Shops that cut aluminium and copper plate need a three-axis gantry CNC milling machine that takes a full-size plate in one setting. They make panels, fixtures and mould plates. They work wet, mostly with 10 mm cutters, and move between many small pockets, so fast travel matters as much as spindle power. Thin plate must lie flat over its whole face, and thick blocks must also be clamped.

A plate slides in from the front at about waist height. One operator runs the machine from a panel that can be turned towards the work. Tools change without the operator, and spare holders are kept within reach. The shops already own size 40 holders of the BT pattern.

The machine stands on an ordinary shop floor, in coolant spray and metal chips. Coolant is collected and used again. It is a mid-priced machine: cost matters, but not at the expense of speed or reach. The maker will build about 150 a year.

| Target or limit | Value |
|---|---|
| Travel, across × deep × vertical | 1,300 × 1,300 × 220 mm |
| Largest plate, and load | 1,300 × 1,300 mm, 500 kg |
| Spindle | 11 kW, 15,000 rpm |
| Rapid travel | 48 m/min level, 25 m/min vertical |
| Tools changed automatically | 12, BT40 pattern |
| Floor space with all units, cabinet door shut, panel in any position | 3.4 m wide × 3.3 m deep |
| Mass with cabinet | 5,500 kg at most |
| Supply | 380 V three-phase, 15 kW; air at 6 bar |
| Gap between moving parts and units standing beside the machine | 120 mm (ISO 13854, arm) |
| Yearly volume | 150 |

# The design

**What the cutter and the rapids ask for**

At 15,000 rpm, 11 kW is 7 N m. On a 10 mm cutter that is 7 / 0.005 = 1,400 N, which is a modest force. The harder load is stopping from 48 m/min. I want a rapid brought down to 6 m/min within about 61 mm at the end of travel, which means (0.8² − 0.1²) / (2 × 0.061) = 5.2 m/s².

**Moving the gantry, not the plate**

A moving table sweeps 2,600 mm. A coolant tank about 485 mm deep behind it makes 3,085 mm, so end walls, folded covers and the panel must share the last 215 mm. The moving mass would also change by 500 kg from job to job. I keep the plate still and move the gantry, which I estimate at 1,430 kg with its head.

A gantry on two free legs needs two matched Y drives. Instead I close it into a ring: beam, two legs, and a tie that passes 10 mm under the table slab. One screw under the tie then drives it from the middle. With the 330 kg head 650 mm off centre, braking twists the ring by 330 × 5.2 × 0.65 = 1,115 N m. Guide blocks 450 mm apart on two rails take that with 1.2 kN each.

The price is that the slab can rest only at its two ends, outside the ring's path.

**A slab that spans 1.9 metres**

The slab is 1,372 × 2,361 × 120 mm. In solid iron it would weigh 2,800 kg, 1,750 kg more than in granite, and break the mass limit. Granite weighs 1,046 kg and doesn't rust. It stands on four iron posts, 1,915 mm apart lengthwise. With 500 kg at mid-span it sags 4,905 × 1,915³ / (48 × 50,000 × 1.98 × 10⁸) = 0.07 mm.

Two aluminium plates, 650 × 1,300 × 30 mm, form the table. A 50 mm grid of grooves takes sealing cord, so that vacuum holds thin plate, and M8 holes take clamps. The vacuum enters from below, ahead of the tie's path.

**Iron where it must be stiff, sheet where it must be dry**

Bed, gantry, saddle and slide are sand-cast grey iron. Welded frames would save the patterns, but 150 machines a year pay for them, and iron damps better. Castings get 1° of draft and, as a rule, 3 mm of stock on milled faces, and are stress-relieved first. The bed is two beams from one pattern with a frame between, bolted up with the rails parallel and then dowelled. The gantry is hollow, with most walls about 18 mm thick, and its cavities carry the cables.

Covers are 2 mm sheet, laser-cut and bent, since no cover's volume pays for press tools. Wet covers are 304 stainless, dry ones painted steel.

**Screws that would whip**

X and Y use 40 × 20 mm ball screws, so 48 m/min is 2,400 rpm. Y's bearings stand 1,558 mm apart. With one end fixed and one supported, the permitted speed is 15.1 × 34.4 × 10⁷ / 1,558² = 2,140 rpm, which is too low. A 25 mm lead would bring the speed down to 1,920 rpm, but costs a fifth of the thrust. I fix both ends instead: 21.9 in place of 15.1 gives 3,100 rpm, and 3,270 on X.

A screw fixed at both ends pushes when it warms, so it is stretched 0.07 mm cold. At about 0.018 mm/K that covers nearly 4 K. The Z screw, 32 × 10 mm over 410 mm, is far from whipping, and its lower end floats.

**Thrust against need**

Thrust is 2π × torque × 0.9 / lead.

| Axis | Need | Rated | Peak |
|---|---|---|---|
| Y, 15 N m | 1,430 × 5.2 = 7.4 kN braking, plus rotor and screw | 4.2 kN | 10.6 kN |
| X, 7.7 N m | 330 × 5.2 = 1.7 kN braking, plus rotor and screw | 2.2 kN | 5.4 kN |
| Z, 6 N m | 140 × 9.81 = 1.4 kN weight, 1.4 kN cutting | 3.4 kN | 8.5 kN |

Z has no counterbalance, so its motor has a spring-applied brake. All axes run on size 35 roller guides and share one motor bracket, coupling and thrust bearing. Before each end a switch slows the drive, and a second trips 2 mm past the range. The nut meets a polyurethane buffer at 5 mm.

**Spindle and tools**

The spindle is a bought oil-cooled unit, 150 mm in diameter, held in two split iron clamps that span 185 mm. The cutter tip is 233 mm below the lower clamp.

A carousel on the head would add moving mass. Twelve plastic forks on a bar behind the table add none. They stay back while the machine cuts, and a 40 mm air cylinder (754 N at 6 bar) brings them 175 mm forward. The holders then stand at 1,545 mm from the tray's front wall, with their flanges 3.5 mm clear of the table. Y therefore gets 40 mm more travel than the plate needs and reaches 1,550 mm. Two shelves on the cabinet hold ten spare holders.

**Coolant, cables and cabinet**

A stainless tray surrounds the slab, sealed by a gasket and a filled joint. Its gutters drain through screens into a 200-litre tank behind the bed. The front flap folds down below table height and leaves 1,364 mm between its jambs, enough for a full plate.

Cables come in under the bed and hoses from the rear. Both run through a closed chain below the slab, up the hollow left leg, and through a second chain on the beam to the head. The cabinet stands at the front left. A floor duct butts against the bed's skirt and sets the distance to the moving gantry. A 250 m³/h fan holds 950 W to about 11 K over the room.

The stop button drops the Z brake and has the drives brake at once. Their torque goes after 4 s.

**Building around a closed ring**

1. Bed, Y rails, posts and Y drive.
2. The gantry, lowered onto its blocks.
3. The slab, passed through the ring from the front, then the welded tray from the rear.
4. Table plates and tool rack.
5. X drive, saddle, Z drive, slide and spindle.
6. Cables, covers, tank and cabinet.

Each motor bracket is lined up with its rails before its dowel holes are reamed. For service, the head's front cover comes off by six screws and the tank draws out backwards. Replacing the slab means removing the tray.

**Check against the brief**

- Travel: met, 1,300 × 1,300 × 220 mm, with 40 mm more in Y. In those last 40 mm the rear bellows fold to 2.8 mm a pleat, which is to be tested. The nose stands 80 to 300 mm above the table.
- Plate and load: size met. 500 kg is carried, with 0.07 mm of sag at worst; with slab and plates it makes 1.4 MPa in granite that breaks at about 10. Flatness for thin plate isn't shown: the table has to be skimmed in place and measured.
- Loading height: missed. The table lies at 750 mm, a waist at about 1,000 mm, so the machine must be raised or the buyer asked.
- Spindle: met by the bought unit's rating.
- Rapids: met by calculation, to be tested warm. Braking Y takes about 21 N m for the mass and 11 N m for screw and rotor, of 37.5 N m; Z turns at 2,500 rpm.
- Tools: met, 12 places, one of them empty while its tool is in the spindle.
- Floor space: open. It is 3.29 × 2.96 m with the panel turned fully out and the X chain's loop, which runs 250 mm past the right end cover, but without the guards asked for below.
- Mass: open until the guards are designed. It is about 4,830 kg without them, so they may weigh 670 kg at most.
- Supply: to be tested. Motors and chiller add up to 20 kW, so 15 kW holds only because they rarely peak together. Losses come on top: at about 85% the spindle alone draws 13 kW, so the true draw has to be added up first. The control is still to be set to slow the axes, not the spindle, as the sum nears 15 kW, because a spindle held back in a cut can stall and break the cutter; the test has to show how far, and what time it costs. Whether the rack's 754 N springs a fork open, and 6 bar the drawbar, isn't shown and has to be measured.
- Arm gap: met. The shelf's rim stands 130 mm from the gantry's end cover and 127 mm from the screw heads on it. With a floor duct 10 mm shorter, these heads would leave only 117 mm. The 7 mm to spare are room for a few millimetres of error in the welded cabinet.
- Volume: the processes suit 150 a year. Cost: not costed, which must be done before release.
- Spray and chips: kept out by bellows, covers and gaskets, whose tightness is to be tested.

Weak spots, accepted unless a change or question is named:

- A 108 mm tool meets the bare table 28 mm before the end of Z.
- The aluminium plates outgrow the granite by 0.2 mm in 10 K.
- If greasing fails and a long screw runs 20 K warm, it may push with an estimated 23 kN.
- The Y chain bends the 16 mm coolant hose, which lies 18 mm inside the chain's middle, to 92 mm, under six diameters; it needs a hose rated for that, or a wider chain loop.
- At full Z peak thrust against the lower buffer, the tail block's foot starts to open; it must get a longer one with four bolts, like the thrust block's.
- The vacuum pump is the buyer's, who has yet to name its size and power; neither is counted above.

One I don't accept, and count as missed: the gantry's path is open to people. Before release the machine must get fixed guards at its sides and back, clear of the tank and its screens, and an interlocked gate in front that stays locked until axes and spindle stand still; whether they fit into 3.4 × 3.3 m, and whether the holder shelves and the main switch can stay beside the gantry, has to be worked out. The model doesn't have these guards and this gate yet.

design.py (build123d, millimetres) builds the pieces and their assembly, and ends with product, the parts list, where each made piece names the folder of its shop programs. Part 1 of 7:

FILE: design.py
"""Three-axis gantry mill, 1300 x 1300 x 220, with a 12-place tool rack and a control cabinet.

The origin lies on the floor under the middle of the tray's front wall. Covers and castings that have one place
are drawn from it, the bed from its middle, the cabinet from its own front, and all else from its own seat.
"""

import functools
import itertools
import math

from build123d import *


UP, DOWN, LEFT, RIGHT, FRONT, BACK = (0, 0, 1), (0, 0, -1), (-1, 0, 0), (1, 0, 0), (0, -1, 0), (0, 1, 0)
SIDES = (1, -1)

# Shop standards
SHEET = 2
SEAM = 0.5
DRAFT = 1
STOCK = 3
WALL, VENT_D = 16, 9
CAST_CORNER, CAST_ROOT, MILLED_CORNER = 14, 5, 10.5
LEAD_IN = 0.5
EDGE_BREAK = 0.3  # not drawn; every laser-cut blank passes a brush deburrer on both faces before it is bent
FINGER_GAP, ARM_GAP = 25, 120  # ISO 13854
PITCH = {3: 0.5, 4: 0.7, 5: 0.8, 6: 1, 8: 1.25, 10: 1.5, 12: 1.75, 16: 2, 24: 3, 32: 1.5}
CLEAR = {3: 3.4, 4: 4.5, 5: 5.5, 6: 6.6, 8: 9, 10: 11, 12: 13.5, 16: 17.5}
CLINCH = {4: (5.4, 7.9, 2), 5: (6.4, 8.7, 2), 6: (8.7, 11, 4)}  # hole, body, height
SLOT_PLAY = 3  # along a cover's slots, which lie under the screws' heads
PILOT = 3.3  # for 4.2 tapping screws
DOWEL_D, DOWEL_DEPTH, REAMED = 8, 12, 0.2  # m6 dowels in H7 holes, drilled 0.2 under

X_RANGE, Y_RANGE, Z_RANGE = (-650, 650), (-650, 690), (-170, 50)  # Y has 40 behind the table, to reach the tool setter and the rack
RACK_STROKE = 175  # the holders stop short of the table's rear edge

# Size 35 roller guides; their rails have every second hole
RAIL_W, RAIL_H, RAIL_PITCH, RAIL_SEAT = 34, 30, 80, 18
GUIDE_H, BLOCK_W, BLOCK_L, BLOCK_FLANGE = 48, 100, 124, 13
BLOCK_HOLES = (62, 82)  # along, across
SHOULDER = 4

# Screw drives, measured from the motor's flange along the screw
CENTRE_H = 70
SERVO_W, SERVO_SPIGOT, SERVO_PCD, SERVO_SHAFT = 130, 110, 145, 22
SERVO_L = {"Y": 279, "X": 192, "Z": 228}
BRACKET_L, BRACKET_PLATE, BARREL_R = 155, 18, 44
FOOT_W, FOOT_T, FOOT_BOLT = 144, 22, 58
SPOT_FACE = 20  # DIN 974-1, for M12
BRACKET_BOLTS, DRIVE_DOWEL_X = (-40, -130), 24
THRUST_BORE, THRUST_D, THRUST_W, THRUST_AT = 30, 62, 15, -120
CAP_T, CAP_PCD, CAP_GAP = 10, 75, 0.2
# The control's limits act first. Behind them, a switch before each end has the drive itself bring a rapid down to 6 m/min (Y needs 61, Z 11).
# A limit switch trips 2 past the end, the drive stops in 2 more, and the nut would meet its buffer at 5.
SLOW_DOWN = {"Y": 65, "X": 65, "Z": 48}
BUFFER_L, TRIP, OVERRUN = 24, 2, 5
SWITCH_LEAD = 4  # a switch trips so far before the nut bracket's edge reaches its middle
TAIL_L, TAIL_SHOULDER, TAIL_HALF, SCREW_WAY = 35, 17, 38, 44
TAIL_BEARING = (25, 33.6, 52, 15)  # deep-groove bearing 6205: bore, inner ring, outside, width
BALL_ROW = (47, 8)  # over the balls, and their diameter
TAIL_SEAT, TAIL_FLOAT = TAIL_BEARING[2] + 0.02, 2  # G7; the outer ring slides in its seat as the Z screw warms
# The two long screws are fixed in a second pair of thrust bearings at the far end, against whip, and stretched cold, against their growth as they warm.
STRETCHED, STRETCH = ("Y", "X"), 0.07
THRUST_BLOCK_L, THRUST_FOOT_L, THRUST_BOLT_PITCH = 50, 85, 50
THRUST_HALF = 42  # leaves room for a driver beside the bolts' heads
SPACER_D, STRETCH_RING_T, SLEEVE_L = 38, 5, 16  # the sleeve brings the locknut out through the cap
SCREW_D = {"Y": 40, "X": 40, "Z": 32}
SCREW_LEAD = {"Y": 20, "X": 20, "Z": 10}
BALL_NUT = {40: (63, 93, 78, 70, 100), 32: (50, 80, 65, 62, 77)}  # DIN 69051: body, flange, hole circle, flats, length
NUT_HOLES = {40: (15, 45, 135, 165, 195, 225, 315, 345), 32: (0, 45, 135, 180, 225, 315)}  # DIN 69051, drilling patterns 2 and 1
NUT_FLANGE, NUT_PLAY = 14, 0.2
# A nut bracket is thick enough to keep the slow-down switch covered until the limit switch trips.
NUT_BRACKET = {40: (130, 70, 48, 70, 48, 16, 12), 32: (130, 37, 48, 50, 44, 13, 10)}  # width, to foot, to back, thickness, bolt x, bolt z, thread
NUT_BOLTS_AT = {40: 30, 32: 25}  # from the nut's flange to the middle of the bracket's bolts
NUT_BOLT_DEPTH = {40: 27, 32: 20}
STROKE = {"Y": Y_RANGE[1] - Y_RANGE[0], "X": X_RANGE[1] - X_RANGE[0], "Z": Z_RANGE[1] - Z_RANGE[0]}
END_TO_END = {a: (low - OVERRUN, high + OVERRUN) for a, (low, high) in zip("YXZ", (Y_RANGE, X_RANGE, Z_RANGE))}  # from buffer to buffer
TO_MOTOR = {"Y": Y_RANGE[1], "X": -X_RANGE[0], "Z": Z_RANGE[1]}
NUT_STOP = BRACKET_L + CAP_T + BUFFER_L + OVERRUN
NUT_FACE = {a: NUT_STOP + TO_MOTOR[a] + BALL_NUT[d][4] - NUT_FLANGE for a, d in SCREW_D.items()}
TAIL_AT = {a: NUT_STOP + STROKE[a] + BALL_NUT[d][4] + OVERRUN + BUFFER_L for a, d in SCREW_D.items()}
SWITCH_OFFSET, LIMIT_SCREWS = 48, (14, 26)

BED_MID, BED_HALF = 1110, 1108
BED_Z, LEDGE_Z, FLANGE_Z, FRAME_TOP, BEAM_DECK = 95, 135, 175, 293, 340
FRAME_X, FLANGE_X, BEAM_X = 520, 590, 640
BED_BOLT_X = 555
BED_BOLTS = [-1020, -730, -440, -150, 150, 440, 730, 1020]
BED_DOWELS = [-875, 875]
FOOT_X, BEAM_FEET, FRAME_FEET = 905, (-920, -50, 920), (-970, 970)
PAD_D, PAD_RIM, PAD_H, PAD_SEAT = 120, 32, 55, 49
PAD_TOP_D, PAD_RECESS, PAD_CHAMFER = 52, 44, 2
FOOT_RIB = 44
Y_RAIL_X, Y_RAIL_Z, Y_RAIL_L = 800, 382, 2080
SEAT_Z = FRAME_TOP - STOCK
POST_X, POST_Y = 378, (190, 2105)
POST_FOOT, POST_BODY, POST_FLANGE = (270, 200), (190, 150), 30
POST_BOLTS, POST_TOP_BOLT = (118, 70), 55

# Slab and vacuum table
SLAB_X, SLAB_Z, SLAB_TOP = 690, 600, 720
TABLE, TABLE_T, TABLE_Y = 1300, 30, 860
GROOVE_W, GROOVE_DEPTH, GROOVE_PITCH = 6, 4, 50
CLAMP_THREAD, TABLE_SINK = 21, (15, 14)
VACUUM_FEED, VACUUM_PORTS = (250, -600), [(0, 0), (250, 0), (-250, 0), (250, -400)]  # the first port is open, the others are plugged
VACUUM_WAY, CORD_D, CORD_GROOVE, CORD_AT = (16, 8), 3, (4, 2.4), 14  # width and depth of the channel and of its cord's groove

# Gantry
GANTRY_Y, GANTRY_PARTING = 1156, 1290
GANTRY_Z = Y_RAIL_Z + GUIDE_H
Y_BLOCKS = (GANTRY_Y - 225, GANTRY_Y + 225)
SOLE_X, SOLE_Y, SOLE_TOP = 735, (872, 1440), 478
TIE_Y, TIE_TOP = (990, 1320), 590
TONGUE_X, TONGUE_Y, Y_NUT = 72, 890, 935
LEG_X, LEG_Y, LEG_TOP = (880, 1068), (1052, 1364), 1112
BEAM_END, BEAM_Y, BEAM_Z = 1085, (1162, 1376), (1160, 1648)
X_RAIL_Y, X_RAILS, X_RAIL_L = 1150, (1210, 1590), 1880
X_SCREW_Z, X_NUT = sum(X_RAILS) / 2, 10
CHANNEL = 230
GANTRY_WALL, BEAM_CELL = 18, 428
BOLT_SEAT = 468

# Saddle, Z slide and spindle
SADDLE_X, SADDLE_Z, SADDLE_BACK = 276, (1140, 1770), X_RAIL_Y - GUIDE_H
X_BLOCKS, BOSS_Y = 200, 1062
Z_RAIL_X, Z_RAIL_Y, Z_RAIL_L, Z_RAIL_MID = 125, 1023, 620, 1455
Z_BLOCKS = (1380, 1508, 1636)
Z_MOTOR_FACE = 1765
SLIDE_BACK = Z_RAIL_Y - GUIDE_H
SLIDE_FACE, SLIDE_X, SLIDE_Z, SLIDE_WAIST = 945, 182, (1115, 1700), 1305
NOTCH_X, NOTCH_Z = 72, 1535
RIB_X, RIB_FRONT, CLAMP_SEAT = (104, 131), 870, 101
SPINDLE_Y, SPINDLE_D, NOSE_Z, SPINDLE_L = 860, 150, 1000, 590
CLAMP_X, CLAMP_T, CLAMP_R, CLAMP_BASE, CLAMP_LUG = 99, 70, 98, 40, (24, 118)
CLAMPS_Z = (1125, 1240)
CLAMP_BOLTS, PINCH_AT, SLIT = (70, 20), (107, 17), 3
SIDE_SCREW_Y = 922
CUTTER_REACH = 108  # this cutter meets the bare table 28 before the end of Z, which is there for short tools

Y_SCREW_Z = SEAT_Z + CENTRE_H
X_SCREW_Y = SADDLE_BACK + NUT_BRACKET[40][1]
Z_SCREW_Y = SLIDE_BACK + NUT_BRACKET[32][1]
CHANNEL_Y = X_SCREW_Y + CENTRE_H - STOCK
SADDLE_FLOOR = Z_SCREW_Y + CENTRE_H - STOCK
DRIVES = {
    "Y": Plane((0, Y_NUT + NUT_FACE["Y"] - NUT_BOLTS_AT[40], Y_SCREW_Z), LEFT, BACK).location,
    "X": Plane((X_NUT + NUT_BOLTS_AT[40] - NUT_FACE["X"], X_SCREW_Y, X_SCREW_Z), DOWN, LEFT).location,
    "Z": Plane((0, Z_SCREW_Y, Z_MOTOR_FACE), LEFT, UP).location,
}

# Tool rack
TOOLS, TOOL_PITCH, RACK_Y, FORK_Z = 12, 105, 1720, 897
GROOVE_AT = 16.6  # BT40: gauge line to the flange's groove
FORK_T, FORK_SCREWS = 16, (20, 75)
BAR_L, BAR_W, BAR_T, BAR_Y = 1280, 60, 20, 1805
BAR_TOP = FORK_Z - FORK_T / 2
RISER_X, RACK_GUIDE_H, RACK_RAIL_L, RACK_RAIL_Y = 460, 30, 300, 1720
RISER_W, RISER_WEB, RISER_FOOT, RISER_HOLES = 44, 20, 10, (32, 36)
RISER_H = BAR_TOP - BAR_T - SLAB_TOP - RACK_GUIDE_H
ROD_Z, CYLINDER_Y, CYLINDER_L, ROD_PITCH = 775, 1923, RACK_STROKE + 105, 1.25  # ISO 15552, 40 bore: the rod has M12 x 1.25
MS1_H, MS1_T, MS1_REACH, MS1_TOE, MS1_PITCH, MS1_HOLE = 36, 4, 28, 9, 36, 10  # its feet, ISO 15552 MS1, which stand on spacers
AIR_THREAD, AIR_PITCH, AIR_PORT_DEPTH = 13.16, 1.337, 12  # its ports, ISO 228 G1/4
GUARD_TOP, GUARD_LIP = 1005, 30
SETTER, STANDPIPE = (-625, 1545), (-110, 2280)  # the setter stands beside the first holder's way

# Skirts and tray
SKIRT_X, KNEE_Z, NECK_Z = 980, 375, 625
TRAY_X, TRAY_L, TRAY_Z, TRAY_STEP, RIM_Z, RIM = 850, 2365, 660, 691, 1055, 18
TRAY_JOINT = 1300
TRAY_PLAY, END_PLAY, LIP_X, SILL_W, LIP_HOLE = 4, 8, 654, 46, 10  # the welded tray holds +-3
SILL_END = [(LIP_X, SILL_W), (LIP_X + 22, SILL_W), (LIP_X + 22, 0)]  # each sill is let into the side lips
GASKET_T, REBATE_Z, TRAY_WASHER = 2.4, SLAB_TOP - 2 * SHEET, (18, 6.4, 2)  # the gasket is squeezed to 2, and the lips lie flush with the slab
CORNER_X, CORNER_DEPTH, REAR_CORNER_Y = 770, 22, 2260
LOW_SCREWS, SIDE_SCREWS, TOP_SCREWS = 107, 313, 645
POCKET_AT, POCKET_SIZE, POCKET_DEPTH, PORT_PITCH = (362, 354), (124, 73), 25, 51
FLAP_X, FLAP_Z, FLAP_DEPTH, FLAP_GAP = 700, 732, 36, 1.5
HINGE_X, HINGE_Y, HINGE_HOLES = 448, -6, (20, 19)
LATCH_Y, LATCH_Z, LATCH_TRAVEL, JAMB_HALF = 20, 855, 16, 40
DRAIN, DRAIN_D = (770, 2312), 60
TANK_X, TANK_Y, TANK_Z = 975, (2230, 2715), (110, 330)
SCREEN_Z, SCREEN_LIP, TANK_LEG, LID_X = 312, 12, 40, 570
TANK_LEGS = (520, 218)  # from the tank's middle: close under its long walls, which carry the weight
PUMP_AT, TANK_DRAIN = (-450, 2560), (0, TANK_Y[1], TANK_Z[0] + 22)
CHILLER_AT, CHILLER_SIZE, CHILLER_FEET = (-1480, 2130), (420, 460, 720), 60  # stands behind the cabinet
PLEAT_Y, PLEAT_X = 25, 36  # at the end of a travel the pleats are drawn out to 85% at most
BELLOWS_SLOPE = ((TRAY_X, NECK_Z + 3), (SKIRT_X - SHEET, KNEE_Z + 2))
Y_FRAME, Y_FRAME_SPAN, Y_FRAME_DEPTH, X_FRAME = 2, (55, 225), 50, 4  # the bellows' end frames
CLEAT_W, CLEAT_T = 20, 6

# Gantry covers
BOX_X, BOX_Y, BOX_Z = 1095, (720, 1380), (1095, 1745)
BOX_INNER, BOX_TOE, BOX_KNEES, SPLASH_Z = 940, 820, (1314, 1196), 1035
BOX_SCREWS = [(y, z) for y in (1180, 1355) for z in (1188, 1633)]
LEG_COVER_X, LEG_COVER_TOP = (875, 1075), 1118
SHIN_Y, SHIN_Z = 960, (827, 938)
SHOE_Y, SHOE_Z, SHOE_TOP = (842, 1470), (389, 529), (853, 635)
TROUGH_Y, TROUGH_Z, TROUGH_RIM, DUCT_TOP, DUCT_END = (1226, 1390), 1678, 1730, 1766, 60
BELLOWS_Y, BELLOWS_Z = (1060, 1222), (1122, 1745)
TRACK_Y, TRACK_TOP = (1168, 1190, 1220), BELLOWS_Z[1] - PLEAT_X - 3.5
X_CHAIN = (155, 75, 152.5, 750, 640)  # width, height, radius, lower run, upper run
Y_CHAIN = (150, 60, 110, 535, 435)
X_LOOP = (830, 1307.5, TROUGH_Z + X_CHAIN[1] / 2 + X_CHAIN[2])
Y_LOOP = (-165, 550, FRAME_TOP + Y_CHAIN[1] / 2 + Y_CHAIN[2])
CHAIN_WALL, CHAIN_SCREWS = 1.5, (30, 45)
BRACKET_SHEET = 6

# Head cover and spindle shroud
HEAD_X, HEAD_FACE_X = 280, 176
HEAD_FRONT, HEAD_CHAMFER, HEAD_SEAM, HEAD_RIDGE, HEAD_BACK = 680, 735, 980, 1216, 1455
HEAD_Z, CHIN_Y, CHIN_Z, BROW_Z, HEAD_TOP, HOOD_Z = 1128, 904, 1421, 1932, 2075, 1825
HEAD_SCREWS = [(963, 1437), (963, 1707)]
ROOF_SCREWS, LIFT_SCREW = [(s * 200, 963) for s in SIDES], (0, 833)
CHEEK_SCREWS, CHEEK_TOP = [(1208, 1917)], 1980
SHROUD_FACE_X, SHROUD_Y, SHROUD_Z = 101, (697, 737, 938), (1110, 1600)
CHIN_GAP = 9.5  # ahead of the shroud, whose switches rise into the chin at the top of Z
SWITCH_X, SWITCH_Z, SWITCH_PLATE, SWITCH_SCREWS = 70, 1345, (48, 74), (17, 30)
NOZZLE_Y, NOZZLE_PITCH = 715, 31

# Cabinet
CAB_X, CAB_DEPTH, CAB_Z, CAB_LEDGE, CAB_TOP, CAB_RECESS = 290, 495, 80, 1120, 1820, 148
CAB_FLOOR, CAB_SEAM = 6, 470
DOOR_DEPTH, DOOR_TOP, DOOR_PIVOT, LOCK_AT = 35, 983, (267, -11), (-197, 532)
DOORWAY, HINGE_RECESS, LINING_Y = ((-246, 226), (102, 963)), (246, 16), -5
DOOR_SEAL_W, DOOR_SEAL_T = 14, 7  # squeezed to 5
FLOOR_DUCT_W, FLOOR_DUCT_X, FLOOR_DUCT_STOP = 140, 110, 130
CAB_FEET = [(s * 255, y) for s in SIDES for y in (40, 455)]
EYES, LAMP_AT, LAMP_TOP = [(s * 250, 270) for s in SIDES], (-227, 190), 2110
LAMP_BASE = 70
MAINS_SWITCH, SWITCH_POCKET = (102, 978), (100, 100, 35)
GRIPS = [(107, 737), (365, 737)]
SHELF_Y, SHELF_DEPTH, SHELF_CHAMFER, UPRIGHT = (150, 454), 110, 55, 25
SHELVES_Z, TRAY_SHELF_Z, UPRIGHT_Z = (1256, 1793), 1400, (1130, 1818)
ARM_PLAY = 10  # for the screws' heads on the end box, and for the welded cabinet's error
CABINET = Location((-BOX_X - ARM_GAP - ARM_PLAY - SHELF_DEPTH - UPRIGHT - CAB_X, 265, 0))  # the floor duct keeps it an arm's gap from the gantry's way
SHELF_PITCH, SHELF_ROWS = 56, (33, 67)  # staggered, so that the holders' 63 flanges clear each other
PANEL_PIVOT, PANEL_ANGLE = (226, 54), 45
PANEL_X, PANEL_HALF, PANEL_CHAMFER, PANEL_Z = (-480, 70), 60, 30, (1130, 1817)
FACE_X, FACE_Z, FACE_T = (-444, 34), (1165, 1735), 6
CONTROL_WINDOW, CONTROL_DEPTH, PENDANT_Z = (450, 526), 70, 1412
CONTROL_CLEAR = 4.8  # ISO 273 coarse, for the control's four M4
SOCKET_Z, SOCKET_COVER = 1174, (40, 56)
STOP_R, HINGE_PLATE, DOUBLER = 38, 6, 6
PANEL = CABINET * Location((*PANEL_PIVOT, 0), (0, 0, PANEL_ANGLE))
PLATE_Y, PLATE_X, PLATE_Z, PLATE_T = 470, 230, (108, 958), 3
DRIVE_Z, DIN_Z, BRANCH_Z = 450, 725, 205
BOARD_SIZE, BOARD_AT, BOARD_T, STANDOFF = (160, 100), (-140, 875), 1.6, 10
BOARD_HOLES = [(x, s * 44) for x in (-74, 0, 74) for s in SIDES]
BOARD_PLUGS = {"supply": (-60, 0), "control": (0, 32), "outputs": (0, -32), "lamp": (60, 0)}
FAN_AT, GRILLE_AT, FAN_HOLE, FAN_SCREWS, FAN_W = (165, 240), (0, 1600), 223, 115, 255  # 250 m3/h hold 950 W to 11 K over the room


# ---------------------------------------------------------------- Features


def seat(point, out):
    """The place of a part whose +z looks out of a face; on a wall its +y is up."""
    level = Vector(UP).cross(Vector(out))
    return Plane(tuple(point), level if level.length else RIGHT, tuple(out)).location


def seats(points, out):
    return [seat(p, out) for p in points]


def moved(points, way, by):
    return [tuple(Vector(p) + Vector(way) * by) for p in points]


def placed(place, points):
    return [tuple((place * Location(p)).position) for p in points]


def facing(place, way):
    return tuple(round(v, 6) + 0 for v in (place * Location(way)).position - place.position)


def opposite(way):
    return tuple(-v for v in way)


def row(count, pitch, middle=0):
    return [middle + (k - (count - 1) / 2) * pitch for k in range(count)]


def corners(a, b):
    return [(s * a, t * b) for s in SIDES for t in SIDES]


def circle(diameter, angles):
    return [(diameter / 2 * math.cos(math.radians(a)), diameter / 2 * math.sin(math.radians(a))) for a in angles]


def at_x(x, points):
    return [(x, y, z) for y, z in points]


def at_y(y, points):
    return [(x, y, z) for x, z in points]


def at_z(z, points):
    return [(x, y, z) for x, y in points]


def both_sides(half):
    """A symmetric outline from its right half."""
    return [*half, *[(-u, v) for u, v in half[::-1]]]


def block(xs, ys, zs, mode=Mode.ADD):
    with Locations((sum(xs) / 2, sum(ys) / 2, sum(zs) / 2)):
        Box(abs(xs[1] - xs[0]), abs(ys[1] - ys[0]), abs(zs[1] - zs[0]), mode=mode)


def bosses(points, out, d, height, mode=Mode.ADD):
    with Locations(*seats(points, out)):
        Cylinder(d / 2, height, align=(Align.CENTER, Align.CENTER, Align.MIN), mode=mode)


def holes(points, out, d, depth=SHEET):
    """Holes into the face that looks toward out."""
    bosses(points, opposite(out), d, depth, Mode.SUBTRACT)


def tapped(points, out, m, depth, pitch=0):
    """Blind threads, drilled three pitches deeper."""
    pitch = pitch or PITCH[m]
    holes(points, out, m, depth)
    holes(points, out, round(m - pitch + 0.01, 1), depth + 3 * pitch)


def dowel_holes(points, out):
    holes(points, out, DOWEL_D, DOWEL_DEPTH + 1)
    holes(points, out, DOWEL_D - REAMED, DOWEL_DEPTH + 3)


def lead_ins(points, out, d):
    with Locations(*seats(points, out)):
        Cone(d / 2, d / 2 + LEAD_IN, LEAD_IN, align=(Align.CENTER, Align.CENTER, Align.MAX), mode=Mode.SUBTRACT)


def outline(points, plane=Plane.XY, radius=0):
    with BuildSketch(plane) as sketch:
        Polygon(*points, align=None)
        if radius:
            fillet(sketch.vertices(), radius)
    return sketch.sketch


def prism(points, plane, height, radius=0, mode=Mode.ADD):
    extrude(outline(points, plane, radius), height, dir=plane.z_dir, mode=mode)


def rectangle(us, vs):
    return [(us[0], vs[0]), (us[1], vs[0]), (us[1], vs[1]), (us[0], vs[1])]


def around(centre, w, h):
    return rectangle((centre[0] - w / 2, centre[0] + w / 2), (centre[1] - h / 2, centre[1] + h / 2))


def turned(profile, mode=Mode.ADD):
    """Revolves (radius, z) points about z."""
    revolve(outline(profile, Plane.XZ), Axis.Z, mode=mode)


def across(y, way=FRONT):
    """The plane at y, with x and z as its axes."""
    return Plane.XZ.offset(-y) if way == FRONT else Plane((0, y, 0), LEFT, BACK)


def mirrored(part):
    with BuildPart() as left:
        add(mirror(part, Plane.YZ, mode=Mode.PRIVATE))
    return left.part


# ---------------------------------------------------------------- Sheet metal


def normal_of(loop):
    return sum((a.cross(b) for a, b in zip(loop, loop[1:] + loop[:1])), Vector()).normalized()


def common_edges(loop, other):
    """Pairs of edges that lie on one another, by their first corners."""
    pairs = []
    for i, (a, b) in enumerate(zip(loop, loop[1:] + loop[:1])):
        way = (b - a).normalized()
        for k, ends in enumerate(zip(other, other[1:] + other[:1])):
            along = sorted((p - a).dot(way) for p in ends)
            if all((p - a).cross(way).length < 1e-3 for p in ends) and min(along[1], (b - a).length) - max(along[0], 0) > 1:
                pairs.append((i, k, (ends[1] - ends[0]).dot(way) > 0))
    return pairs


def set_back(loop, setbacks):
    """The loop with each edge moved inward by its setback."""
    normal, out = normal_of(loop), []
    ways = [(b - a).normalized() for a, b in zip(loop, loop[1:] + loop[:1])]
    for k, corner in enumerate(loop):
        before, after = normal.cross(ways[k - 1]), normal.cross(ways[k])
        out.append(corner + before * setbacks[k - 1] + ways[k - 1] * ((setbacks[k] - setbacks[k - 1] * before.dot(after)) / ways[k - 1].dot(after)))
    return out


def fold(out, *panels, t=SHEET):
    """Adds a blank bent at an inside radius of one thickness. Each panel is the outline of a face on the show side, the first
    looking toward out. A panel is bent from the first earlier one that it borders; its other borders are corner seams."""
    loops = [[Vector(p) for p in panel] for panel in panels]
    if normal_of(loops[0]).dot(Vector(out)) < 0:
        loops[0].reverse()
    setbacks, bends = [[0] * len(loop) for loop in loops], []
    for n, loop in enumerate(loops[1:], 1):
        if next(same for earlier in loops[:n] for _, _, same in common_edges(earlier, loop)):
            loop.reverse()
        for count, (m, i, k) in enumerate((m, i, k) for m in range(n) for i, k, _ in common_edges(loops[m], loop)):
            way = (loops[m][(i + 1) % len(loops[m])] - loops[m][i]).normalized()
            angle = math.atan2(normal_of(loops[m]).cross(normal_of(loop)).dot(way), normal_of(loops[m]).dot(normal_of(loop)))
            reach = (t if angle > 0 else 0) + (0 if count else t)
            setbacks[m][i] = setbacks[n][k] = reach * math.tan(abs(angle) / 2) + (0.1 if count else 0)
            if not count:
                bends.append((m, i, n, k, way, angle))
    flats = [set_back(loop, backs) for loop, backs in zip(loops, setbacks)]
    solids = [Solid.extrude(Face(Wire.make_polygon(flat)), normal_of(flat) * -t) for flat in flats]
    for m, i, n, k, way, angle in bends:
        start, normal = flats[m][i], normal_of(flats[m])
        first = max(0, (flats[n][(k + 1) % len(flats[n])] - start).dot(way))
        last = min((flats[m][(i + 1) % len(flats[m])] - start).dot(way), (flats[n][k] - start).dot(way))
        a, b = start + way * first, start + way * last
        axis = Axis(a - normal * 2 * t, way) if angle > 0 else Axis(a + normal * t, -way)
        solids.append(Solid.revolve(Face(Wire.make_polygon([a, b, b - normal * t, a - normal * t])), math.degrees(abs(angle)), axis))
    add(solids)


def flanges(points, way, depth, closed=False):
    """Panels that stand on a run of edges."""
    pairs = zip(points, points[1:] + points[:closed])
    return [[a, b, *moved([b, a], way, depth)] for a, b in pairs]


def relieved(a, b, at_a, at_b):
    """An edge, shortened at its ends so that its flange bends clear of the next."""
    way = (Vector(b) - Vector(a)).normalized()
    return [tuple(Vector(a) + way * at_a), tuple(Vector(b) - way * at_b)]


def pan(outline_points, out, depth, t=SHEET):
    """A face with a flange on every edge."""
    fold(out, outline_points, *flanges(outline_points, opposite(out), depth, closed=True), t=t)


# ---------------------------------------------------------------- Castings


@functools.cache
def drafted_block(w, h, height, corner, nose):
    with BuildPart() as part:
        with BuildSketch():
            RectangleRounded(w, h, corner + height * math.tan(math.radians(DRAFT)))
        extrude(amount=height, taper=DRAFT)
        if nose:
            fillet(part.edges().group_by(Axis.Z)[-1], nose)
    return part.part


def drafted(plane, us, vs, height, corner=CAST_CORNER, nose=0, mode=Mode.ADD):
    """A block that stands on the parting plane and narrows by the draft."""
    add(plane.location * Pos(sum(us) / 2, sum(vs) / 2) * drafted_block(abs(us[1] - us[0]), abs(vs[1] - vs[0]), height, corner, nose), mode=mode)


def relief(plane, us, vs, floor, top, nose=CAST_ROOT):
    """Takes away what the sand fills from top down to floor, both measured from the parting plane; us and vs hold at the floor."""
    grown = 2 * (top - floor) * math.tan(math.radians(DRAFT))
    sand = drafted_block(abs(us[1] - us[0]) + grown, abs(vs[1] - vs[0]) + grown, top - floor, CAST_CORNER, nose)
    add(plane.location * Location((sum(us) / 2, sum(vs) / 2, top), (180, 0, 0)) * sand, mode=Mode.SUBTRACT)


def room(xs, ys, zs, radius=8):
    """The shape of a core, round on all edges."""
    with BuildPart() as part:
        block(xs, ys, zs)
        fillet(part.edges(), radius)
    return part.part


def cells(walls):
    """The spans between (middle, thickness) ribs."""
    return [(a + ta / 2, b - tb / 2) for (a, ta), (b, tb) in zip(walls, walls[1:])]


def milled_seat(plane, centre, w, h, depth=3 * STOCK):
    """A flat that an end mill leaves in a cast face; plane is the flat."""
    prism(around(centre, w, h), plane, depth, MILLED_CORNER, Mode.SUBTRACT)


# ---------------------------------------------------------------- Hole patterns that two pieces share


def rail_holes(length):
    return row(int((length - 40) / RAIL_PITCH) + 1, RAIL_PITCH)


def bracket_holes(y):
    return [(s * FOOT_BOLT, y, z) for z in BRACKET_BOLTS for s in SIDES]


def tail_holes(y, at=0):
    return [(s * FOOT_BOLT, y, -at - TAIL_L / 2) for s in SIDES]


def thrust_block_holes(y, at=0):
    return [(s * FOOT_BOLT, y, z) for z in row(2, THRUST_BOLT_PITCH, -at - THRUST_FOOT_L / 2) for s in SIDES]


def drive_holes(axis, y=-CENTRE_H):
    far_holes = thrust_block_holes if axis in STRETCHED else tail_holes
    return placed(DRIVES[axis], bracket_holes(y) + far_holes(y, TAIL_AT[axis]))


def bracket_dowels(y):
    return [(s * FOOT_BOLT, y, sum(BRACKET_BOLTS) / 2) for s in SIDES]


def tail_dowels(y, at=0):
    return [(s * DRIVE_DOWEL_X, y, -at - TAIL_L / 2) for s in SIDES]


def thrust_block_dowels(y, at=0):
    return [(s * FOOT_BOLT, y, -at - THRUST_FOOT_L / 2) for s in SIDES]


def far_dowels(axis, y, at=0):
    return thrust_block_dowels(y, at) if axis in STRETCHED else tail_dowels(y, at)


def drive_dowels(axis, y=-CENTRE_H):
    return placed(DRIVES[axis], bracket_dowels(y) + far_dowels(axis, y, TAIL_AT[axis]))


def nut_holes(d, z):
    return at_z(z, circle(BALL_NUT[d][2], NUT_HOLES[d]))


def nut_bolts(d, above=0):
    _, foot, _, _, x, z, _ = NUT_BRACKET[d]
    return [(u, foot + above, NUT_BOLTS_AT[d] + v) for u, v in corners(x, z)]


def nut_place(axis):
    return DRIVES[axis] * Pos(0, 0, -NUT_FACE[axis])


def limit_places(axis, past=TRIP + SWITCH_LEAD):
    """The nut bracket's leading edge crosses the middle of a switch so far past each end of the range, 2.5 over its face."""
    flange = TO_MOTOR[axis] - NUT_FACE[axis]
    ends = (flange + NUT_BRACKET[SCREW_D[axis]][3] + past, flange - STROKE[axis] - past)
    return [DRIVES[axis] * Plane((SWITCH_OFFSET, -CENTRE_H, z), (0, 0, s), BACK).location for s, z in zip(SIDES, ends)]


def slow_down_places(axis):
    return limit_places(axis, -SLOW_DOWN[axis])


def limit_holes(axis):
    return [p for place in limit_places(axis) + slow_down_places(axis) for p in placed(place, [(-x, 0, 0) for x in LIMIT_SCREWS])]


def on_slope(down, deep):
    """The (x, z) of a point so far down the right Y bellows and so deep under its ridges."""
    top, low = map(Vector, BELLOWS_SLOPE)
    way = (low - top).normalized()
    return tuple(top + way * down + Vector(way.Y, -way.X) * deep)[:2]


def chain_holes(place, size, upper, above=0):
    _, height, radius, *runs = size
    return placed(place, [(CHAIN_SCREWS[0] - runs[upper], s * CHAIN_SCREWS[1], (radius if upper else -radius) - height / 2 + above) for s in SIDES])


BED = Location((0, BED_MID, 0))
BED_BEAMS = [BED, BED * Rot(0, 0, 180)]
POSTS = [Location((s * POST_X, y, SEAT_Z)) for y in POST_Y for s in SIDES]
TABLES = [Location((x, TABLE_Y, SLAB_TOP)) for x in row(2, TABLE / 2)]
CLAMPS = [Location((0, SPINDLE_Y, z)) for z in CLAMPS_Z]
RISERS = [Location((x, BAR_Y, SLAB_TOP + RACK_GUIDE_H)) for x in (RISER_X, -RISER_X, 0)]
X_CHAIN_AT, Y_CHAIN_AT = Location(X_LOOP), Location(Y_LOOP, (0, 0, -90))
MANIFOLDS = [seat((160, TIE_Y[0], 520), FRONT), seat((-212, SADDLE_FLOOR, X_SCREW_Z), FRONT) * Rot(0, 0, 90)]
MANIFOLD_HOLES = [(s * 45, 0, 0) for s in SIDES]
SENSOR_BOX = seat((212, SADDLE_FLOOR, X_SCREW_Z), FRONT) * Rot(0, 0, 90)
SERVICE = {name: seat((x, TRAY_L, 520), BACK) for name, x in (("pump", -20), ("regulator", 210), ("dump", 360), ("valves", 540))}
SERVICE_HOLES = [(0, s * 70, 0) for s in SIDES]
OIL_PORTS = [(x, 430) for x in (-330, -280)]

FEET = [*[p[:2] for beam in BED_BEAMS for p in placed(beam, [(FOOT_X, y, 0) for y in BEAM_FEET])], *[(0, BED_MID + y) for y in FRAME_FEET]]
POST_HOLES = [p[:2] for post in POSTS for p in placed(post, at_z(0, corners(*POST_BOLTS)))]
SLAB_HOLES = [(s * POST_X + t * POST_TOP_BOLT, y) for y in POST_Y for s in SIDES for t in SIDES]
TABLE_HOLES = [(x, y) for x in (-225, 225) for y in (-525, -125, 125, 525)]
CLAMP_HOLES = [(x, y) for x in row(6, 2 * GROOVE_PITCH, GROOVE_PITCH / 2) for y in row(12, 2 * GROOVE_PITCH, GROOVE_PITCH / 2)
               if (x, y) not in TABLE_HOLES]
Y_BLOCK_HOLES = [(s * Y_RAIL_X + v / 2, y + u / 2) for s in SIDES for y in Y_BLOCKS for u, v in corners(*BLOCK_HOLES)]
X_BLOCK_HOLES = [(s * X_BLOCKS + u / 2, z + v / 2) for s in SIDES for z in X_RAILS for u, v in corners(*BLOCK_HOLES)]
Z_BLOCK_HOLES = [(s * Z_RAIL_X + v / 2, z + u / 2) for s in SIDES for z in Z_BLOCKS for u, v in corners(*BLOCK_HOLES)]
X_RAIL_HOLES = [(x, z) for z in X_RAILS for x in rail_holes(X_RAIL_L)]
Z_RAIL_HOLES = [(s * Z_RAIL_X, Z_RAIL_MID + z) for s in SIDES for z in rail_holes(Z_RAIL_L)]
CLAMP_BOLT_HOLES = [(x, z + CLAMP_T / 2 + v) for z in CLAMPS_Z for x, v in corners(*CLAMP_BOLTS)]
CLAMP_DOWELS = [(s * CLAMP_BOLTS[0], z + CLAMP_T / 2) for z in CLAMPS_Z for s in SIDES]
SHROUD_HOLES = [(SIDE_SCREW_Y, z + CLAMP_T / 2) for z in CLAMPS_Z]
RACK_RAIL_SPOTS = row(5, 60)
RACK_RAIL_HOLES = [(s * RISER_X, RACK_RAIL_Y + y) for s in SIDES for y in RACK_RAIL_SPOTS]
CYLINDER_HOLES = [(x, CYLINDER_Y + CYLINDER_L / 2 + y) for x, y in corners(MS1_PITCH / 2, CYLINDER_L / 2 + MS1_REACH)]
SETTER_HOLES = [(SETTER[0], SETTER[1] + s * 24) for s in SIDES]
FORK_HOLES = [(x + s * FORK_SCREWS[0], RACK_Y + FORK_SCREWS[1]) for x in row(TOOLS, TOOL_PITCH) for s in SIDES]
GUARD_HOLES = [(x, BAR_TOP - BAR_T / 2) for x in row(4, 4 * TOOL_PITCH - 20)]
TRAY_HOLES = [(LIP_X + 14, y) for y in row(13, 185, TRAY_L / 2)]
TRAY_SILL_HOLES = [(x, 28) for x in row(7, 200)]
TRAY_SILLS = [Location((0, SHEET, SLAB_TOP)), Location((0, TRAY_L - SHEET, SLAB_TOP), (0, 0, 180))]
TRAY_SCREWS = both_sides(TRAY_HOLES) + [p[:2] for sill in TRAY_SILLS for p in placed(sill, at_z(0, TRAY_SILL_HOLES))]
SKIRT_TOP_HOLES = [(x, TOP_SCREWS) for x in row(5, 320)]
SKIRT_SIDE_HOLES = [*[(y, SIDE_SCREWS) for y in row(5, 493)], *[(s * 1078, LOW_SCREWS) for s in SIDES]]
CORNER_SCREW, CORNER_STUD = (965, LOW_SCREWS), (805, 600)
SILL_HOLES = [(s * HINGE_X + t * HINGE_HOLES[0], FLAP_Z - HINGE_HOLES[1]) for s in SIDES for t in SIDES]
FLAP_HOLES = [(x, FLAP_Z + HINGE_HOLES[1]) for x, _ in SILL_HOLES]
LATCH_FRONT_HOLES = [(TRAY_X - 30, LATCH_Z + s * 14) for s in SIDES]
LATCH_SIDE_HOLES = [(LATCH_Y, LATCH_Z + s * 19) for s in SIDES]
PUMP_HOLES = [(PUMP_AT[0] + x, PUMP_AT[1] + y) for x, y in corners(62, 62)]
LEG_FRONT_HOLES, LEG_BACK_HOLES = [(905, 1103)], [(974, z) for z in (660, 1080)]
BACK_COVER_HOLES = [(x, z) for x in row(6, BEAM_CELL - 10) for z in (BEAM_Z[0] + 14, BEAM_Z[1] - 12)]
TROUGH_HOLES = [(x, 1205) for x in row(6, 400)]
DUCT_HOLES = [(x, TROUGH_RIM - 16) for x in (-1020, -520, -20)]
CABLE_RISER, BED_EARTH = (-975, 1310), (-255, 1380, FRAME_TOP)
REAR_WINDOW, TROUGH_WINDOW, WINDOW_CORNER = ((Y_LOOP[0], 385), 130, 60), ((CABLE_RISER[0] + 35, CABLE_RISER[1]), 160, 84), 12
Y_CHAIN_HOLES = [(Y_LOOP[0] + s * 50, 480) for s in SIDES]
ARM_X = (150, 250)
ARM_HOLES = [(sum(ARM_X) / 2 + x, 1725 + z) for x, z in corners(32, 25)]
HOOD_HOLES = [(1084, z) for z in X_RAILS]
Y_FRAME_SPOTS = [(down, Y_FRAME_DEPTH - 12) for down in (80, 200)]
Y_FRAME_HOLES = [on_slope(*spot) for spot in Y_FRAME_SPOTS]
X_FRAME_HOLES = [(BELLOWS_Y[0] + 9, z) for z in row(3, 200, 1495)]
HEAD_BACK_HOLES = [(120, HEAD_TOP - 18)]
PLATE_STUDS = [(x, sum(PLATE_Z) / 2 + z) for x, z in corners(PLATE_X - 14, 411)]
BOARD_SCREWS = [(BOARD_AT[0] + x, BOARD_AT[1] + z) for x, z in BOARD_HOLES]
HINGE_PLATE_HOLES = [(PANEL_PIVOT[0] + x, CAB_RECESS + 32) for x in (-55, 15)]
GRIP_HOLES = [(y + s * 40, z) for y, z in GRIPS for s in SIDES]
FACE_HOLES = [(sum(FACE_X) / 2 + x, sum(FACE_Z) / 2 + z) for x, z in corners(200, 275)]
PANEL_BACK_HOLES = [(x, z) for x in (PANEL_X[0] + 60, PANEL_X[1] - 110) for z in (PANEL_Z[0] + 14, PANEL_Z[1] - 14)]
PANEL_CABLE = (-70, 1230)

# Units on the mounting plate: x, z, width, height, depth
WALL_UNITS = {"Spindle inverter": (-155, DRIVE_Z, 140, 250, 185), "Y drive": (-20, DRIVE_Z, 90, 210, 190), "X drive": (85, DRIVE_Z, 80, 210, 190),
              "Z drive": (185, DRIVE_Z, 80, 210, 190), "Line filter": (25, 875, 75, 120, 70), "Braking resistor": (150, 875, 60, 130, 30)}
BRANCHES = {"Chiller breaker": "C6", "Spindle breaker": "C32", "Y breaker": "C16", "X breaker": "C10", "Z breaker": "C10"}
DIN_UNITS = {"Control breaker": (-200, DIN_Z, 36, 85, 70), "Contactor": (-140, DIN_Z, 55, 85, 95), "Pump starter": (-80, DIN_Z, 45, 90, 80),
             "Breaker": (-20, DIN_Z, 54, 85, 70), "Safety relay": (45, DIN_Z, 45, 100, 115), "Power supply": (110, DIN_Z, 63, 125, 113), "Terminal block": (185, DIN_Z, 70, 50, 45),
             **{name: (x, BRANCH_Z, 54, 85, 70) for name, x in zip(BRANCHES, row(5, 98))}}
WALL_UNIT_HOLES = [(x, z + s * (h / 2 + 8)) for x, z, _, h, _ in WALL_UNITS.values() for s in SIDES]
DIN_L, DIN_SPOTS = 2 * PLATE_X - 4, row(2, 2 * PLATE_X - 24)
DIN_HOLES = [(x, z) for z in (DIN_Z, BRANCH_Z) for x in DIN_SPOTS]
FLOOR_DUCT_HOLES = [(x, 300) for x in (150, 250)]


# ---------------------------------------------------------------- Bed

BED_PARTING = Plane.XY.offset(BED_Z - STOCK)
FRAME_PARTING = Plane.XY.offset(LEDGE_Z - STOCK)
FAR = 1500
BEAM_VENTS = [(x, y) for x in (700, 900) for y in (-1000, -700, -270, 110, 430, 760, 1000)]  # let the cores' gas out


def bed_beam_cores():
    ribs = sorted([*[(y, FOOT_RIB) for y in BEAM_FEET], *[(y, WALL) for y in (-1082, -485, 273, 596, 1082)]])
    webs = [(BEAM_X + 12, WALL), (Y_RAIL_X, WALL), (SKIRT_X - SHEET - 11, 22)]
    return [room(xs, ys, (BED_Z - 60, BEAM_DECK - 18)) for xs in cells(webs) for ys in cells(ribs)]


def bed_beam_pattern():
    base, top = BED_Z - STOCK, Y_RAIL_Z + SHOULDER + STOCK
    with BuildPart() as part:
        drafted(BED_PARTING, (FRAME_X, SKIRT_X + 3.8), (-BED_HALF - STOCK, BED_HALF + STOCK), top - base, corner=4)
        relief(BED_PARTING, (0, BEAM_X), (-FAR, FAR), LEDGE_Z + STOCK - base, top)
        for s in SIDES:
            relief(BED_PARTING, (0, FAR), (s * (BED_HALF - 13), s * FAR), LEDGE_Z + STOCK - base, top)
            relief(BED_PARTING, (Y_RAIL_X + s * 32, Y_RAIL_X + s * 400), (-FAR, FAR), BEAM_DECK - base, top)
            relief(BED_PARTING, (0, FAR), (s * (Y_RAIL_L / 2 + 10), s * FAR), BEAM_DECK - base, top)
    return part.part


def make_bed_beam():
    """Ribbed side of the bed, with the Y rail's seat on top and a ledge for the frame. One casting serves both sides.
    Like all the frame's castings, it is stress-relieved at 550 C before it is machined."""
    length = (-FAR, FAR)
    with BuildPart() as part:
        add(bed_beam_pattern())
        add(bed_beam_cores(), mode=Mode.SUBTRACT)
        block((0, FAR), length, (0, BED_Z), Mode.SUBTRACT)
        block((SKIRT_X - SHEET, FAR), length, (0, FAR), Mode.SUBTRACT)
        for s in SIDES:
            block((0, FAR), (s * BED_HALF, s * FAR), (0, FAR), Mode.SUBTRACT)
        block((0, FLANGE_X + 2), length, (LEDGE_Z, FAR), Mode.SUBTRACT)
        block((0, FAR), length, (Y_RAIL_Z + SHOULDER, FAR), Mode.SUBTRACT)
        block((Y_RAIL_X - RAIL_W / 2, FAR), length, (Y_RAIL_Z, FAR), Mode.SUBTRACT)
        tapped([(Y_RAIL_X, y, Y_RAIL_Z) for y in rail_holes(Y_RAIL_L)], UP, 8, 20)
        holes([(BED_BOLT_X, y, LEDGE_Z) for y in BED_BOLTS], UP, 16, LEDGE_Z)
        holes([(BED_BOLT_X, y, LEDGE_Z) for y in BED_DOWELS], UP, 12, LEDGE_Z)
        holes(at_z(BEAM_DECK, BEAM_VENTS), UP, VENT_D, 30)
        tapped([(FOOT_X, y, BED_Z) for y in BEAM_FEET], DOWN, 24, 70)
        tapped(at_x(SKIRT_X - SHEET, SKIRT_SIDE_HOLES), RIGHT, 6, 13)
        for s in SIDES:
            tapped([(CORNER_SCREW[0], s * BED_HALF, LOW_SCREWS)], (0, s, 0), 6, 13)
    return part.part


def bed_frame_cores():
    ribs = [(y, WALL) for y in row(6, 438)]
    webs = [(-FRAME_X + 9, WALL), (0, FOOT_RIB + 8), (FRAME_X - 9, WALL)]
    return [room(xs, ys, (LEDGE_Z - 50, FRAME_TOP - 24)) for xs in cells(webs) for ys in cells(ribs)]


def bed_frame_pattern():
    base, below = LEDGE_Z - STOCK, Plane((0, 0, LEDGE_Z - STOCK), RIGHT, DOWN)
    with BuildPart() as part:
        drafted(FRAME_PARTING, (-FLANGE_X, FLANGE_X), (-BED_HALF, BED_HALF), FRAME_TOP - base)
        for s in SIDES:
            relief(FRAME_PARTING, (s * FRAME_X, s * FAR), (-FAR, FAR), FLANGE_Z - base, FRAME_TOP)
            drafted(below, (-FOOT_RIB / 2, FOOT_RIB / 2), (s * (FRAME_FEET[1] - 30), s * BED_HALF), LEDGE_Z - BED_Z, corner=6)
            for y in row(3, 438):
                relief(FRAME_PARTING, (s * 280, s * 460), (y - 150, y + 150), FRAME_TOP - 40 - base, FRAME_TOP)
        relief(FRAME_PARTING, (Y_LOOP[0] - 60, Y_LOOP[0] + 60), (10, 195), FRAME_TOP - 40 - base, FRAME_TOP)  # cable way
    return part.part

def make_bed_frame():
    """Middle of the bed: carries the Y drive, the Y chain and the four posts."""
    deck = Plane.XY.offset(SEAT_Z)
    here = lambda points: moved(points, FRONT, BED_MID)
    with BuildPart() as part:
        add(bed_frame_pattern())
        add(bed_frame_cores(), mode=Mode.SUBTRACT)
        block((-FAR, FAR), (-FAR, FAR), (0, BED_Z), Mode.SUBTRACT)
        for s in SIDES:
            block((s * (FRAME_X - 5), s * FAR), (-FAR, FAR), (0, LEDGE_Z), Mode.SUBTRACT)
            holes([(s * BED_BOLT_X, y, FLANGE_Z) for y in BED_BOLTS], UP, CLEAR[16], FLANGE_Z)
            holes([(s * BED_BOLT_X, y, FLANGE_Z) for y in BED_DOWELS], UP, 12, FLANGE_Z)
        for centre, w, h in frame_seats():
            milled_seat(deck, centre, w, h)
        holes(here(at_z(SEAT_Z, POST_HOLES) + drive_holes("Y")), UP, 12, 30)
        dowel_holes(here(drive_dowels("Y")), UP)
        tapped(here(limit_holes("Y")), UP, 4, 10)
        tapped(here([*chain_holes(Y_CHAIN_AT, Y_CHAIN, False), BED_EARTH]), UP, 6, 13)
        tapped([(0, y, BED_Z) for y in FRAME_FEET], DOWN, 24, 70)
        tapped([(0, -BED_HALF, LOW_SCREWS)], FRONT, 6, 13)
    return part.part


def drive_seat(axis, past_flange):
    """Middle and length of the one flat that carries motor bracket, switches and thrust or tail block, and clears the servo."""
    tail = TAIL_AT[axis] + (THRUST_FOOT_L if axis in STRETCHED else TAIL_L) + 15
    return placed(DRIVES[axis], [(0, 0, (past_flange - tail) / 2)])[0], past_flange + tail


def frame_seats():
    middle, length = drive_seat("Y", SERVO_L["Y"] + 10)
    return [*[((p.position.X, p.position.Y - BED_MID), POST_FOOT[0] + 30, POST_FOOT[1] + 30) for p in POSTS], ((0, middle[1] - BED_MID), FOOT_W + 10, length)]


def table_post_cores():
    x, y = (v / 2 - WALL - 3 for v in POST_BODY)
    return [room((-x, x), (-y, y), (-60, SLAB_Z - SEAT_Z - 35))]


def table_post_pattern():
    parting, height = Plane.XY.offset(-STOCK), SLAB_Z - SEAT_Z + 2 * STOCK
    with BuildPart() as part:
        drafted(parting, row(2, POST_FOOT[0]), row(2, POST_FOOT[1]), height)
        for s in SIDES:
            relief(parting, (s * POST_BODY[0] / 2, s * 400), (-400, 400), POST_FLANGE + STOCK, height + 20)
            relief(parting, (-400, 400), (s * POST_BODY[1] / 2, s * 400), POST_FLANGE + STOCK, height + 20)
    return part.part


def make_table_post():
    """Carries one corner of the slab, clear of the gantry's tie."""
    height = SLAB_Z - SEAT_Z
    with BuildPart() as part:
        add(table_post_pattern())
        add(table_post_cores(), mode=Mode.SUBTRACT)
        block((-400, 400), (-400, 400), (0, height), Mode.INTERSECT)
        holes(at_z(POST_FLANGE, corners(*POST_BOLTS)), UP, CLEAR[12], POST_FLANGE)
        holes([(s * POST_TOP_BOLT, 0, height) for s in SIDES], UP, 16, 45)
    return part.part


def make_foot_pad():
    """The levelling bolt's head turns in the recess."""
    r, recess = PAD_D / 2, PAD_RECESS / 2
    with BuildPart() as part:
        turned([(0, 0), (r - PAD_CHAMFER, 0), (r, PAD_CHAMFER), (r, PAD_RIM), (PAD_TOP_D / 2, PAD_H),
                (recess + LEAD_IN, PAD_H), (recess, PAD_H - LEAD_IN), (recess, PAD_SEAT), (0, PAD_SEAT)])
    return part.part


GROOVES_X, GROOVES_Y = row(13, GROOVE_PITCH), row(25, GROOVE_PITCH)
VACUUM_PATH = [VACUUM_FEED, *VACUUM_PORTS[1:3]]


def vacuum_channel(width):
    """The plan of the channel in a plate's underside, at a given width."""
    with BuildSketch() as plan:
        for a, b in itertools.pairwise(map(Vector, VACUUM_PATH)):
            with Locations((a + b) / 2):
                SlotCenterToCenter((b - a).length, width, rotation=90 * (a.X == b.X))
        if width > VACUUM_WAY[0]:
            inner = Vector(VACUUM_PATH[1]) - Vector(width, width) / 2
            fillet(plan.vertices().sort_by_distance(inner)[0], 2 * CORD_AT - width / 2)
    return plan.sketch


def cord_ring(width):
    with BuildSketch() as plan:
        add(vacuum_channel(2 * CORD_AT + width))
        add(vacuum_channel(2 * CORD_AT - width), mode=Mode.SUBTRACT)
    return plan.sketch


def make_vacuum_plate():
    """One zone of the table: a grid of grooves for sealing cord, and M8 holes for clamps. A channel underneath leads from the feed,
    which lies ahead of the gantry's tie, to four ports inside the grid."""
    with BuildPart() as part:
        Box(TABLE / 2, TABLE, TABLE_T, align=(Align.CENTER, Align.CENTER, Align.MIN))
        tapped(at_z(TABLE_T, CLAMP_HOLES), UP, 8, CLAMP_THREAD)
        holes(at_z(TABLE_T, TABLE_HOLES), UP, CLEAR[8], TABLE_T)
        holes(at_z(TABLE_T, TABLE_HOLES), UP, *TABLE_SINK)
        holes(at_z(TABLE_T, VACUUM_PORTS), UP, 12, TABLE_T - 1)
        extrude(vacuum_channel(VACUUM_WAY[0]), VACUUM_WAY[1], dir=UP, mode=Mode.SUBTRACT)
        extrude(cord_ring(CORD_GROOVE[0]), CORD_GROOVE[1], dir=UP, mode=Mode.SUBTRACT)
        with BuildSketch(Plane.XY.offset(TABLE_T)):
            with Locations(*[(x, 0) for x in GROOVES_X]):
                SlotCenterToCenter(2 * GROOVES_Y[-1], GROOVE_W, rotation=90)
            with Locations(*[(0, y) for y in GROOVES_Y]):
                SlotCenterToCenter(2 * GROOVES_X[-1], GROOVE_W)
        extrude(amount=-GROOVE_DEPTH, mode=Mode.SUBTRACT)
    return part.part


# ---------------------------------------------------------------- Gantry

GANTRY_FRONT, GANTRY_REAR = across(GANTRY_PARTING), across(GANTRY_PARTING, BACK)
GANTRY_RAW = (GANTRY_Z - 9.5, BEAM_Z[1] + 4)
SOLE_BANDS = [(-260, 100), (Y_RAIL_X - BLOCK_W / 2 - 14, Y_RAIL_X + BLOCK_W / 2), row(2, BLOCK_W + 28, -Y_RAIL_X)]  # over the Y drive, and on the blocks; the right ones lie against a shoulder
SOLE_FLAT, SOLE_FLAT_DEPTH = ((790, BOLT_SEAT + 16), 148, 32), 100  # milled into each end of a sole, for the heads of the Y blocks' screws
X_CREST = X_RAIL_Y - SHOULDER
TIE_PORT = ((Y_LOOP[0], Y_LOOP[2] + Y_CHAIN[2] - 2), 100, 60)
MOTOR_PORT = ((-945, X_SCREW_Z + 78), 110, 50)
RISER_PORT = ((CABLE_RISER[0] + 10, CABLE_RISER[1]), 110, 76)
PORT_DEPTH, END_BAND, TONGUE_FLAT = 27, 45, 965
SOLE_DRAINS = [(s * x, y) for s in SIDES for x in (900, 1040) for y in (890, 1420)]
GREASE_WAYS = [(x, X_SCREW_Z + 96) for x in (-BEAM_CELL, BEAM_CELL)]
GANTRY_VENTS = [*[(x, CHANNEL_Y, X_SCREW_Z + z) for x, z in corners(770, 96)], *[(s * 600, TIE_Y[0], 520) for s in SIDES]]


def gantry_windows():
    """Core prints in the back: middle, width, height, and the face that each opens."""
    return [*[((x, X_SCREW_Z), 260, 220, BEAM_Y[1]) for x in row(5, BEAM_CELL)],
            *[((s * sum(LEG_X) / 2, 870), 90, 300, LEG_Y[1]) for s in SIDES],
            *[((x, 520), 240, 70, TIE_Y[1]) for x in row(4, 400)]]


def gantry_cores():
    """Tie, legs and the beam's end cells are one hollow, so that the cables run inside."""
    w, back = GANTRY_WALL, BEAM_Y[1] - GANTRY_WALL
    low, high, front = BEAM_Z[0] + w + 2, BEAM_Z[1] - w - 2, BEAM_Y[0] + w
    ribs = [(-BEAM_END + 11, 22), *[(x, w) for x in row(4, BEAM_CELL)], (BEAM_END - 11, 22)]
    outer = LEG_X[1] - w - 3
    with BuildPart() as part:
        for xs in cells(ribs):
            add(room(xs, (CHANNEL_Y + 24, back), (low, high)))
            add(room(xs, (front, back), (low, X_SCREW_Z - CHANNEL / 2 - w - 2)))
            add(room(xs, (front, back), (X_SCREW_Z + CHANNEL / 2 + w + 2, high)))
        add(room((-outer, outer), (TIE_Y[0] + w, TIE_Y[1] - w), (GANTRY_Z + w, TIE_TOP - w - 1)))
        for s in SIDES:
            xs = (s * (LEG_X[0] + w + 2), s * (outer - 1))
            add(room(xs, (LEG_Y[0] + w, LEG_Y[1] - w), (GANTRY_Z + w + 2, LEG_TOP - w - 10)))
            add(room((xs[0] + s * 2, xs[1] - s * 2), (front + 2, LEG_Y[1] - w - 2), (LEG_TOP - 80, low + 40)))
        for (x, z), width, height, face in gantry_windows():
            drafted(across(face - w - 6, BACK), (-x - width / 2, -x + width / 2), (z - height / 2, z + height / 2), w + 56, corner=25)
    return part.part.solids()
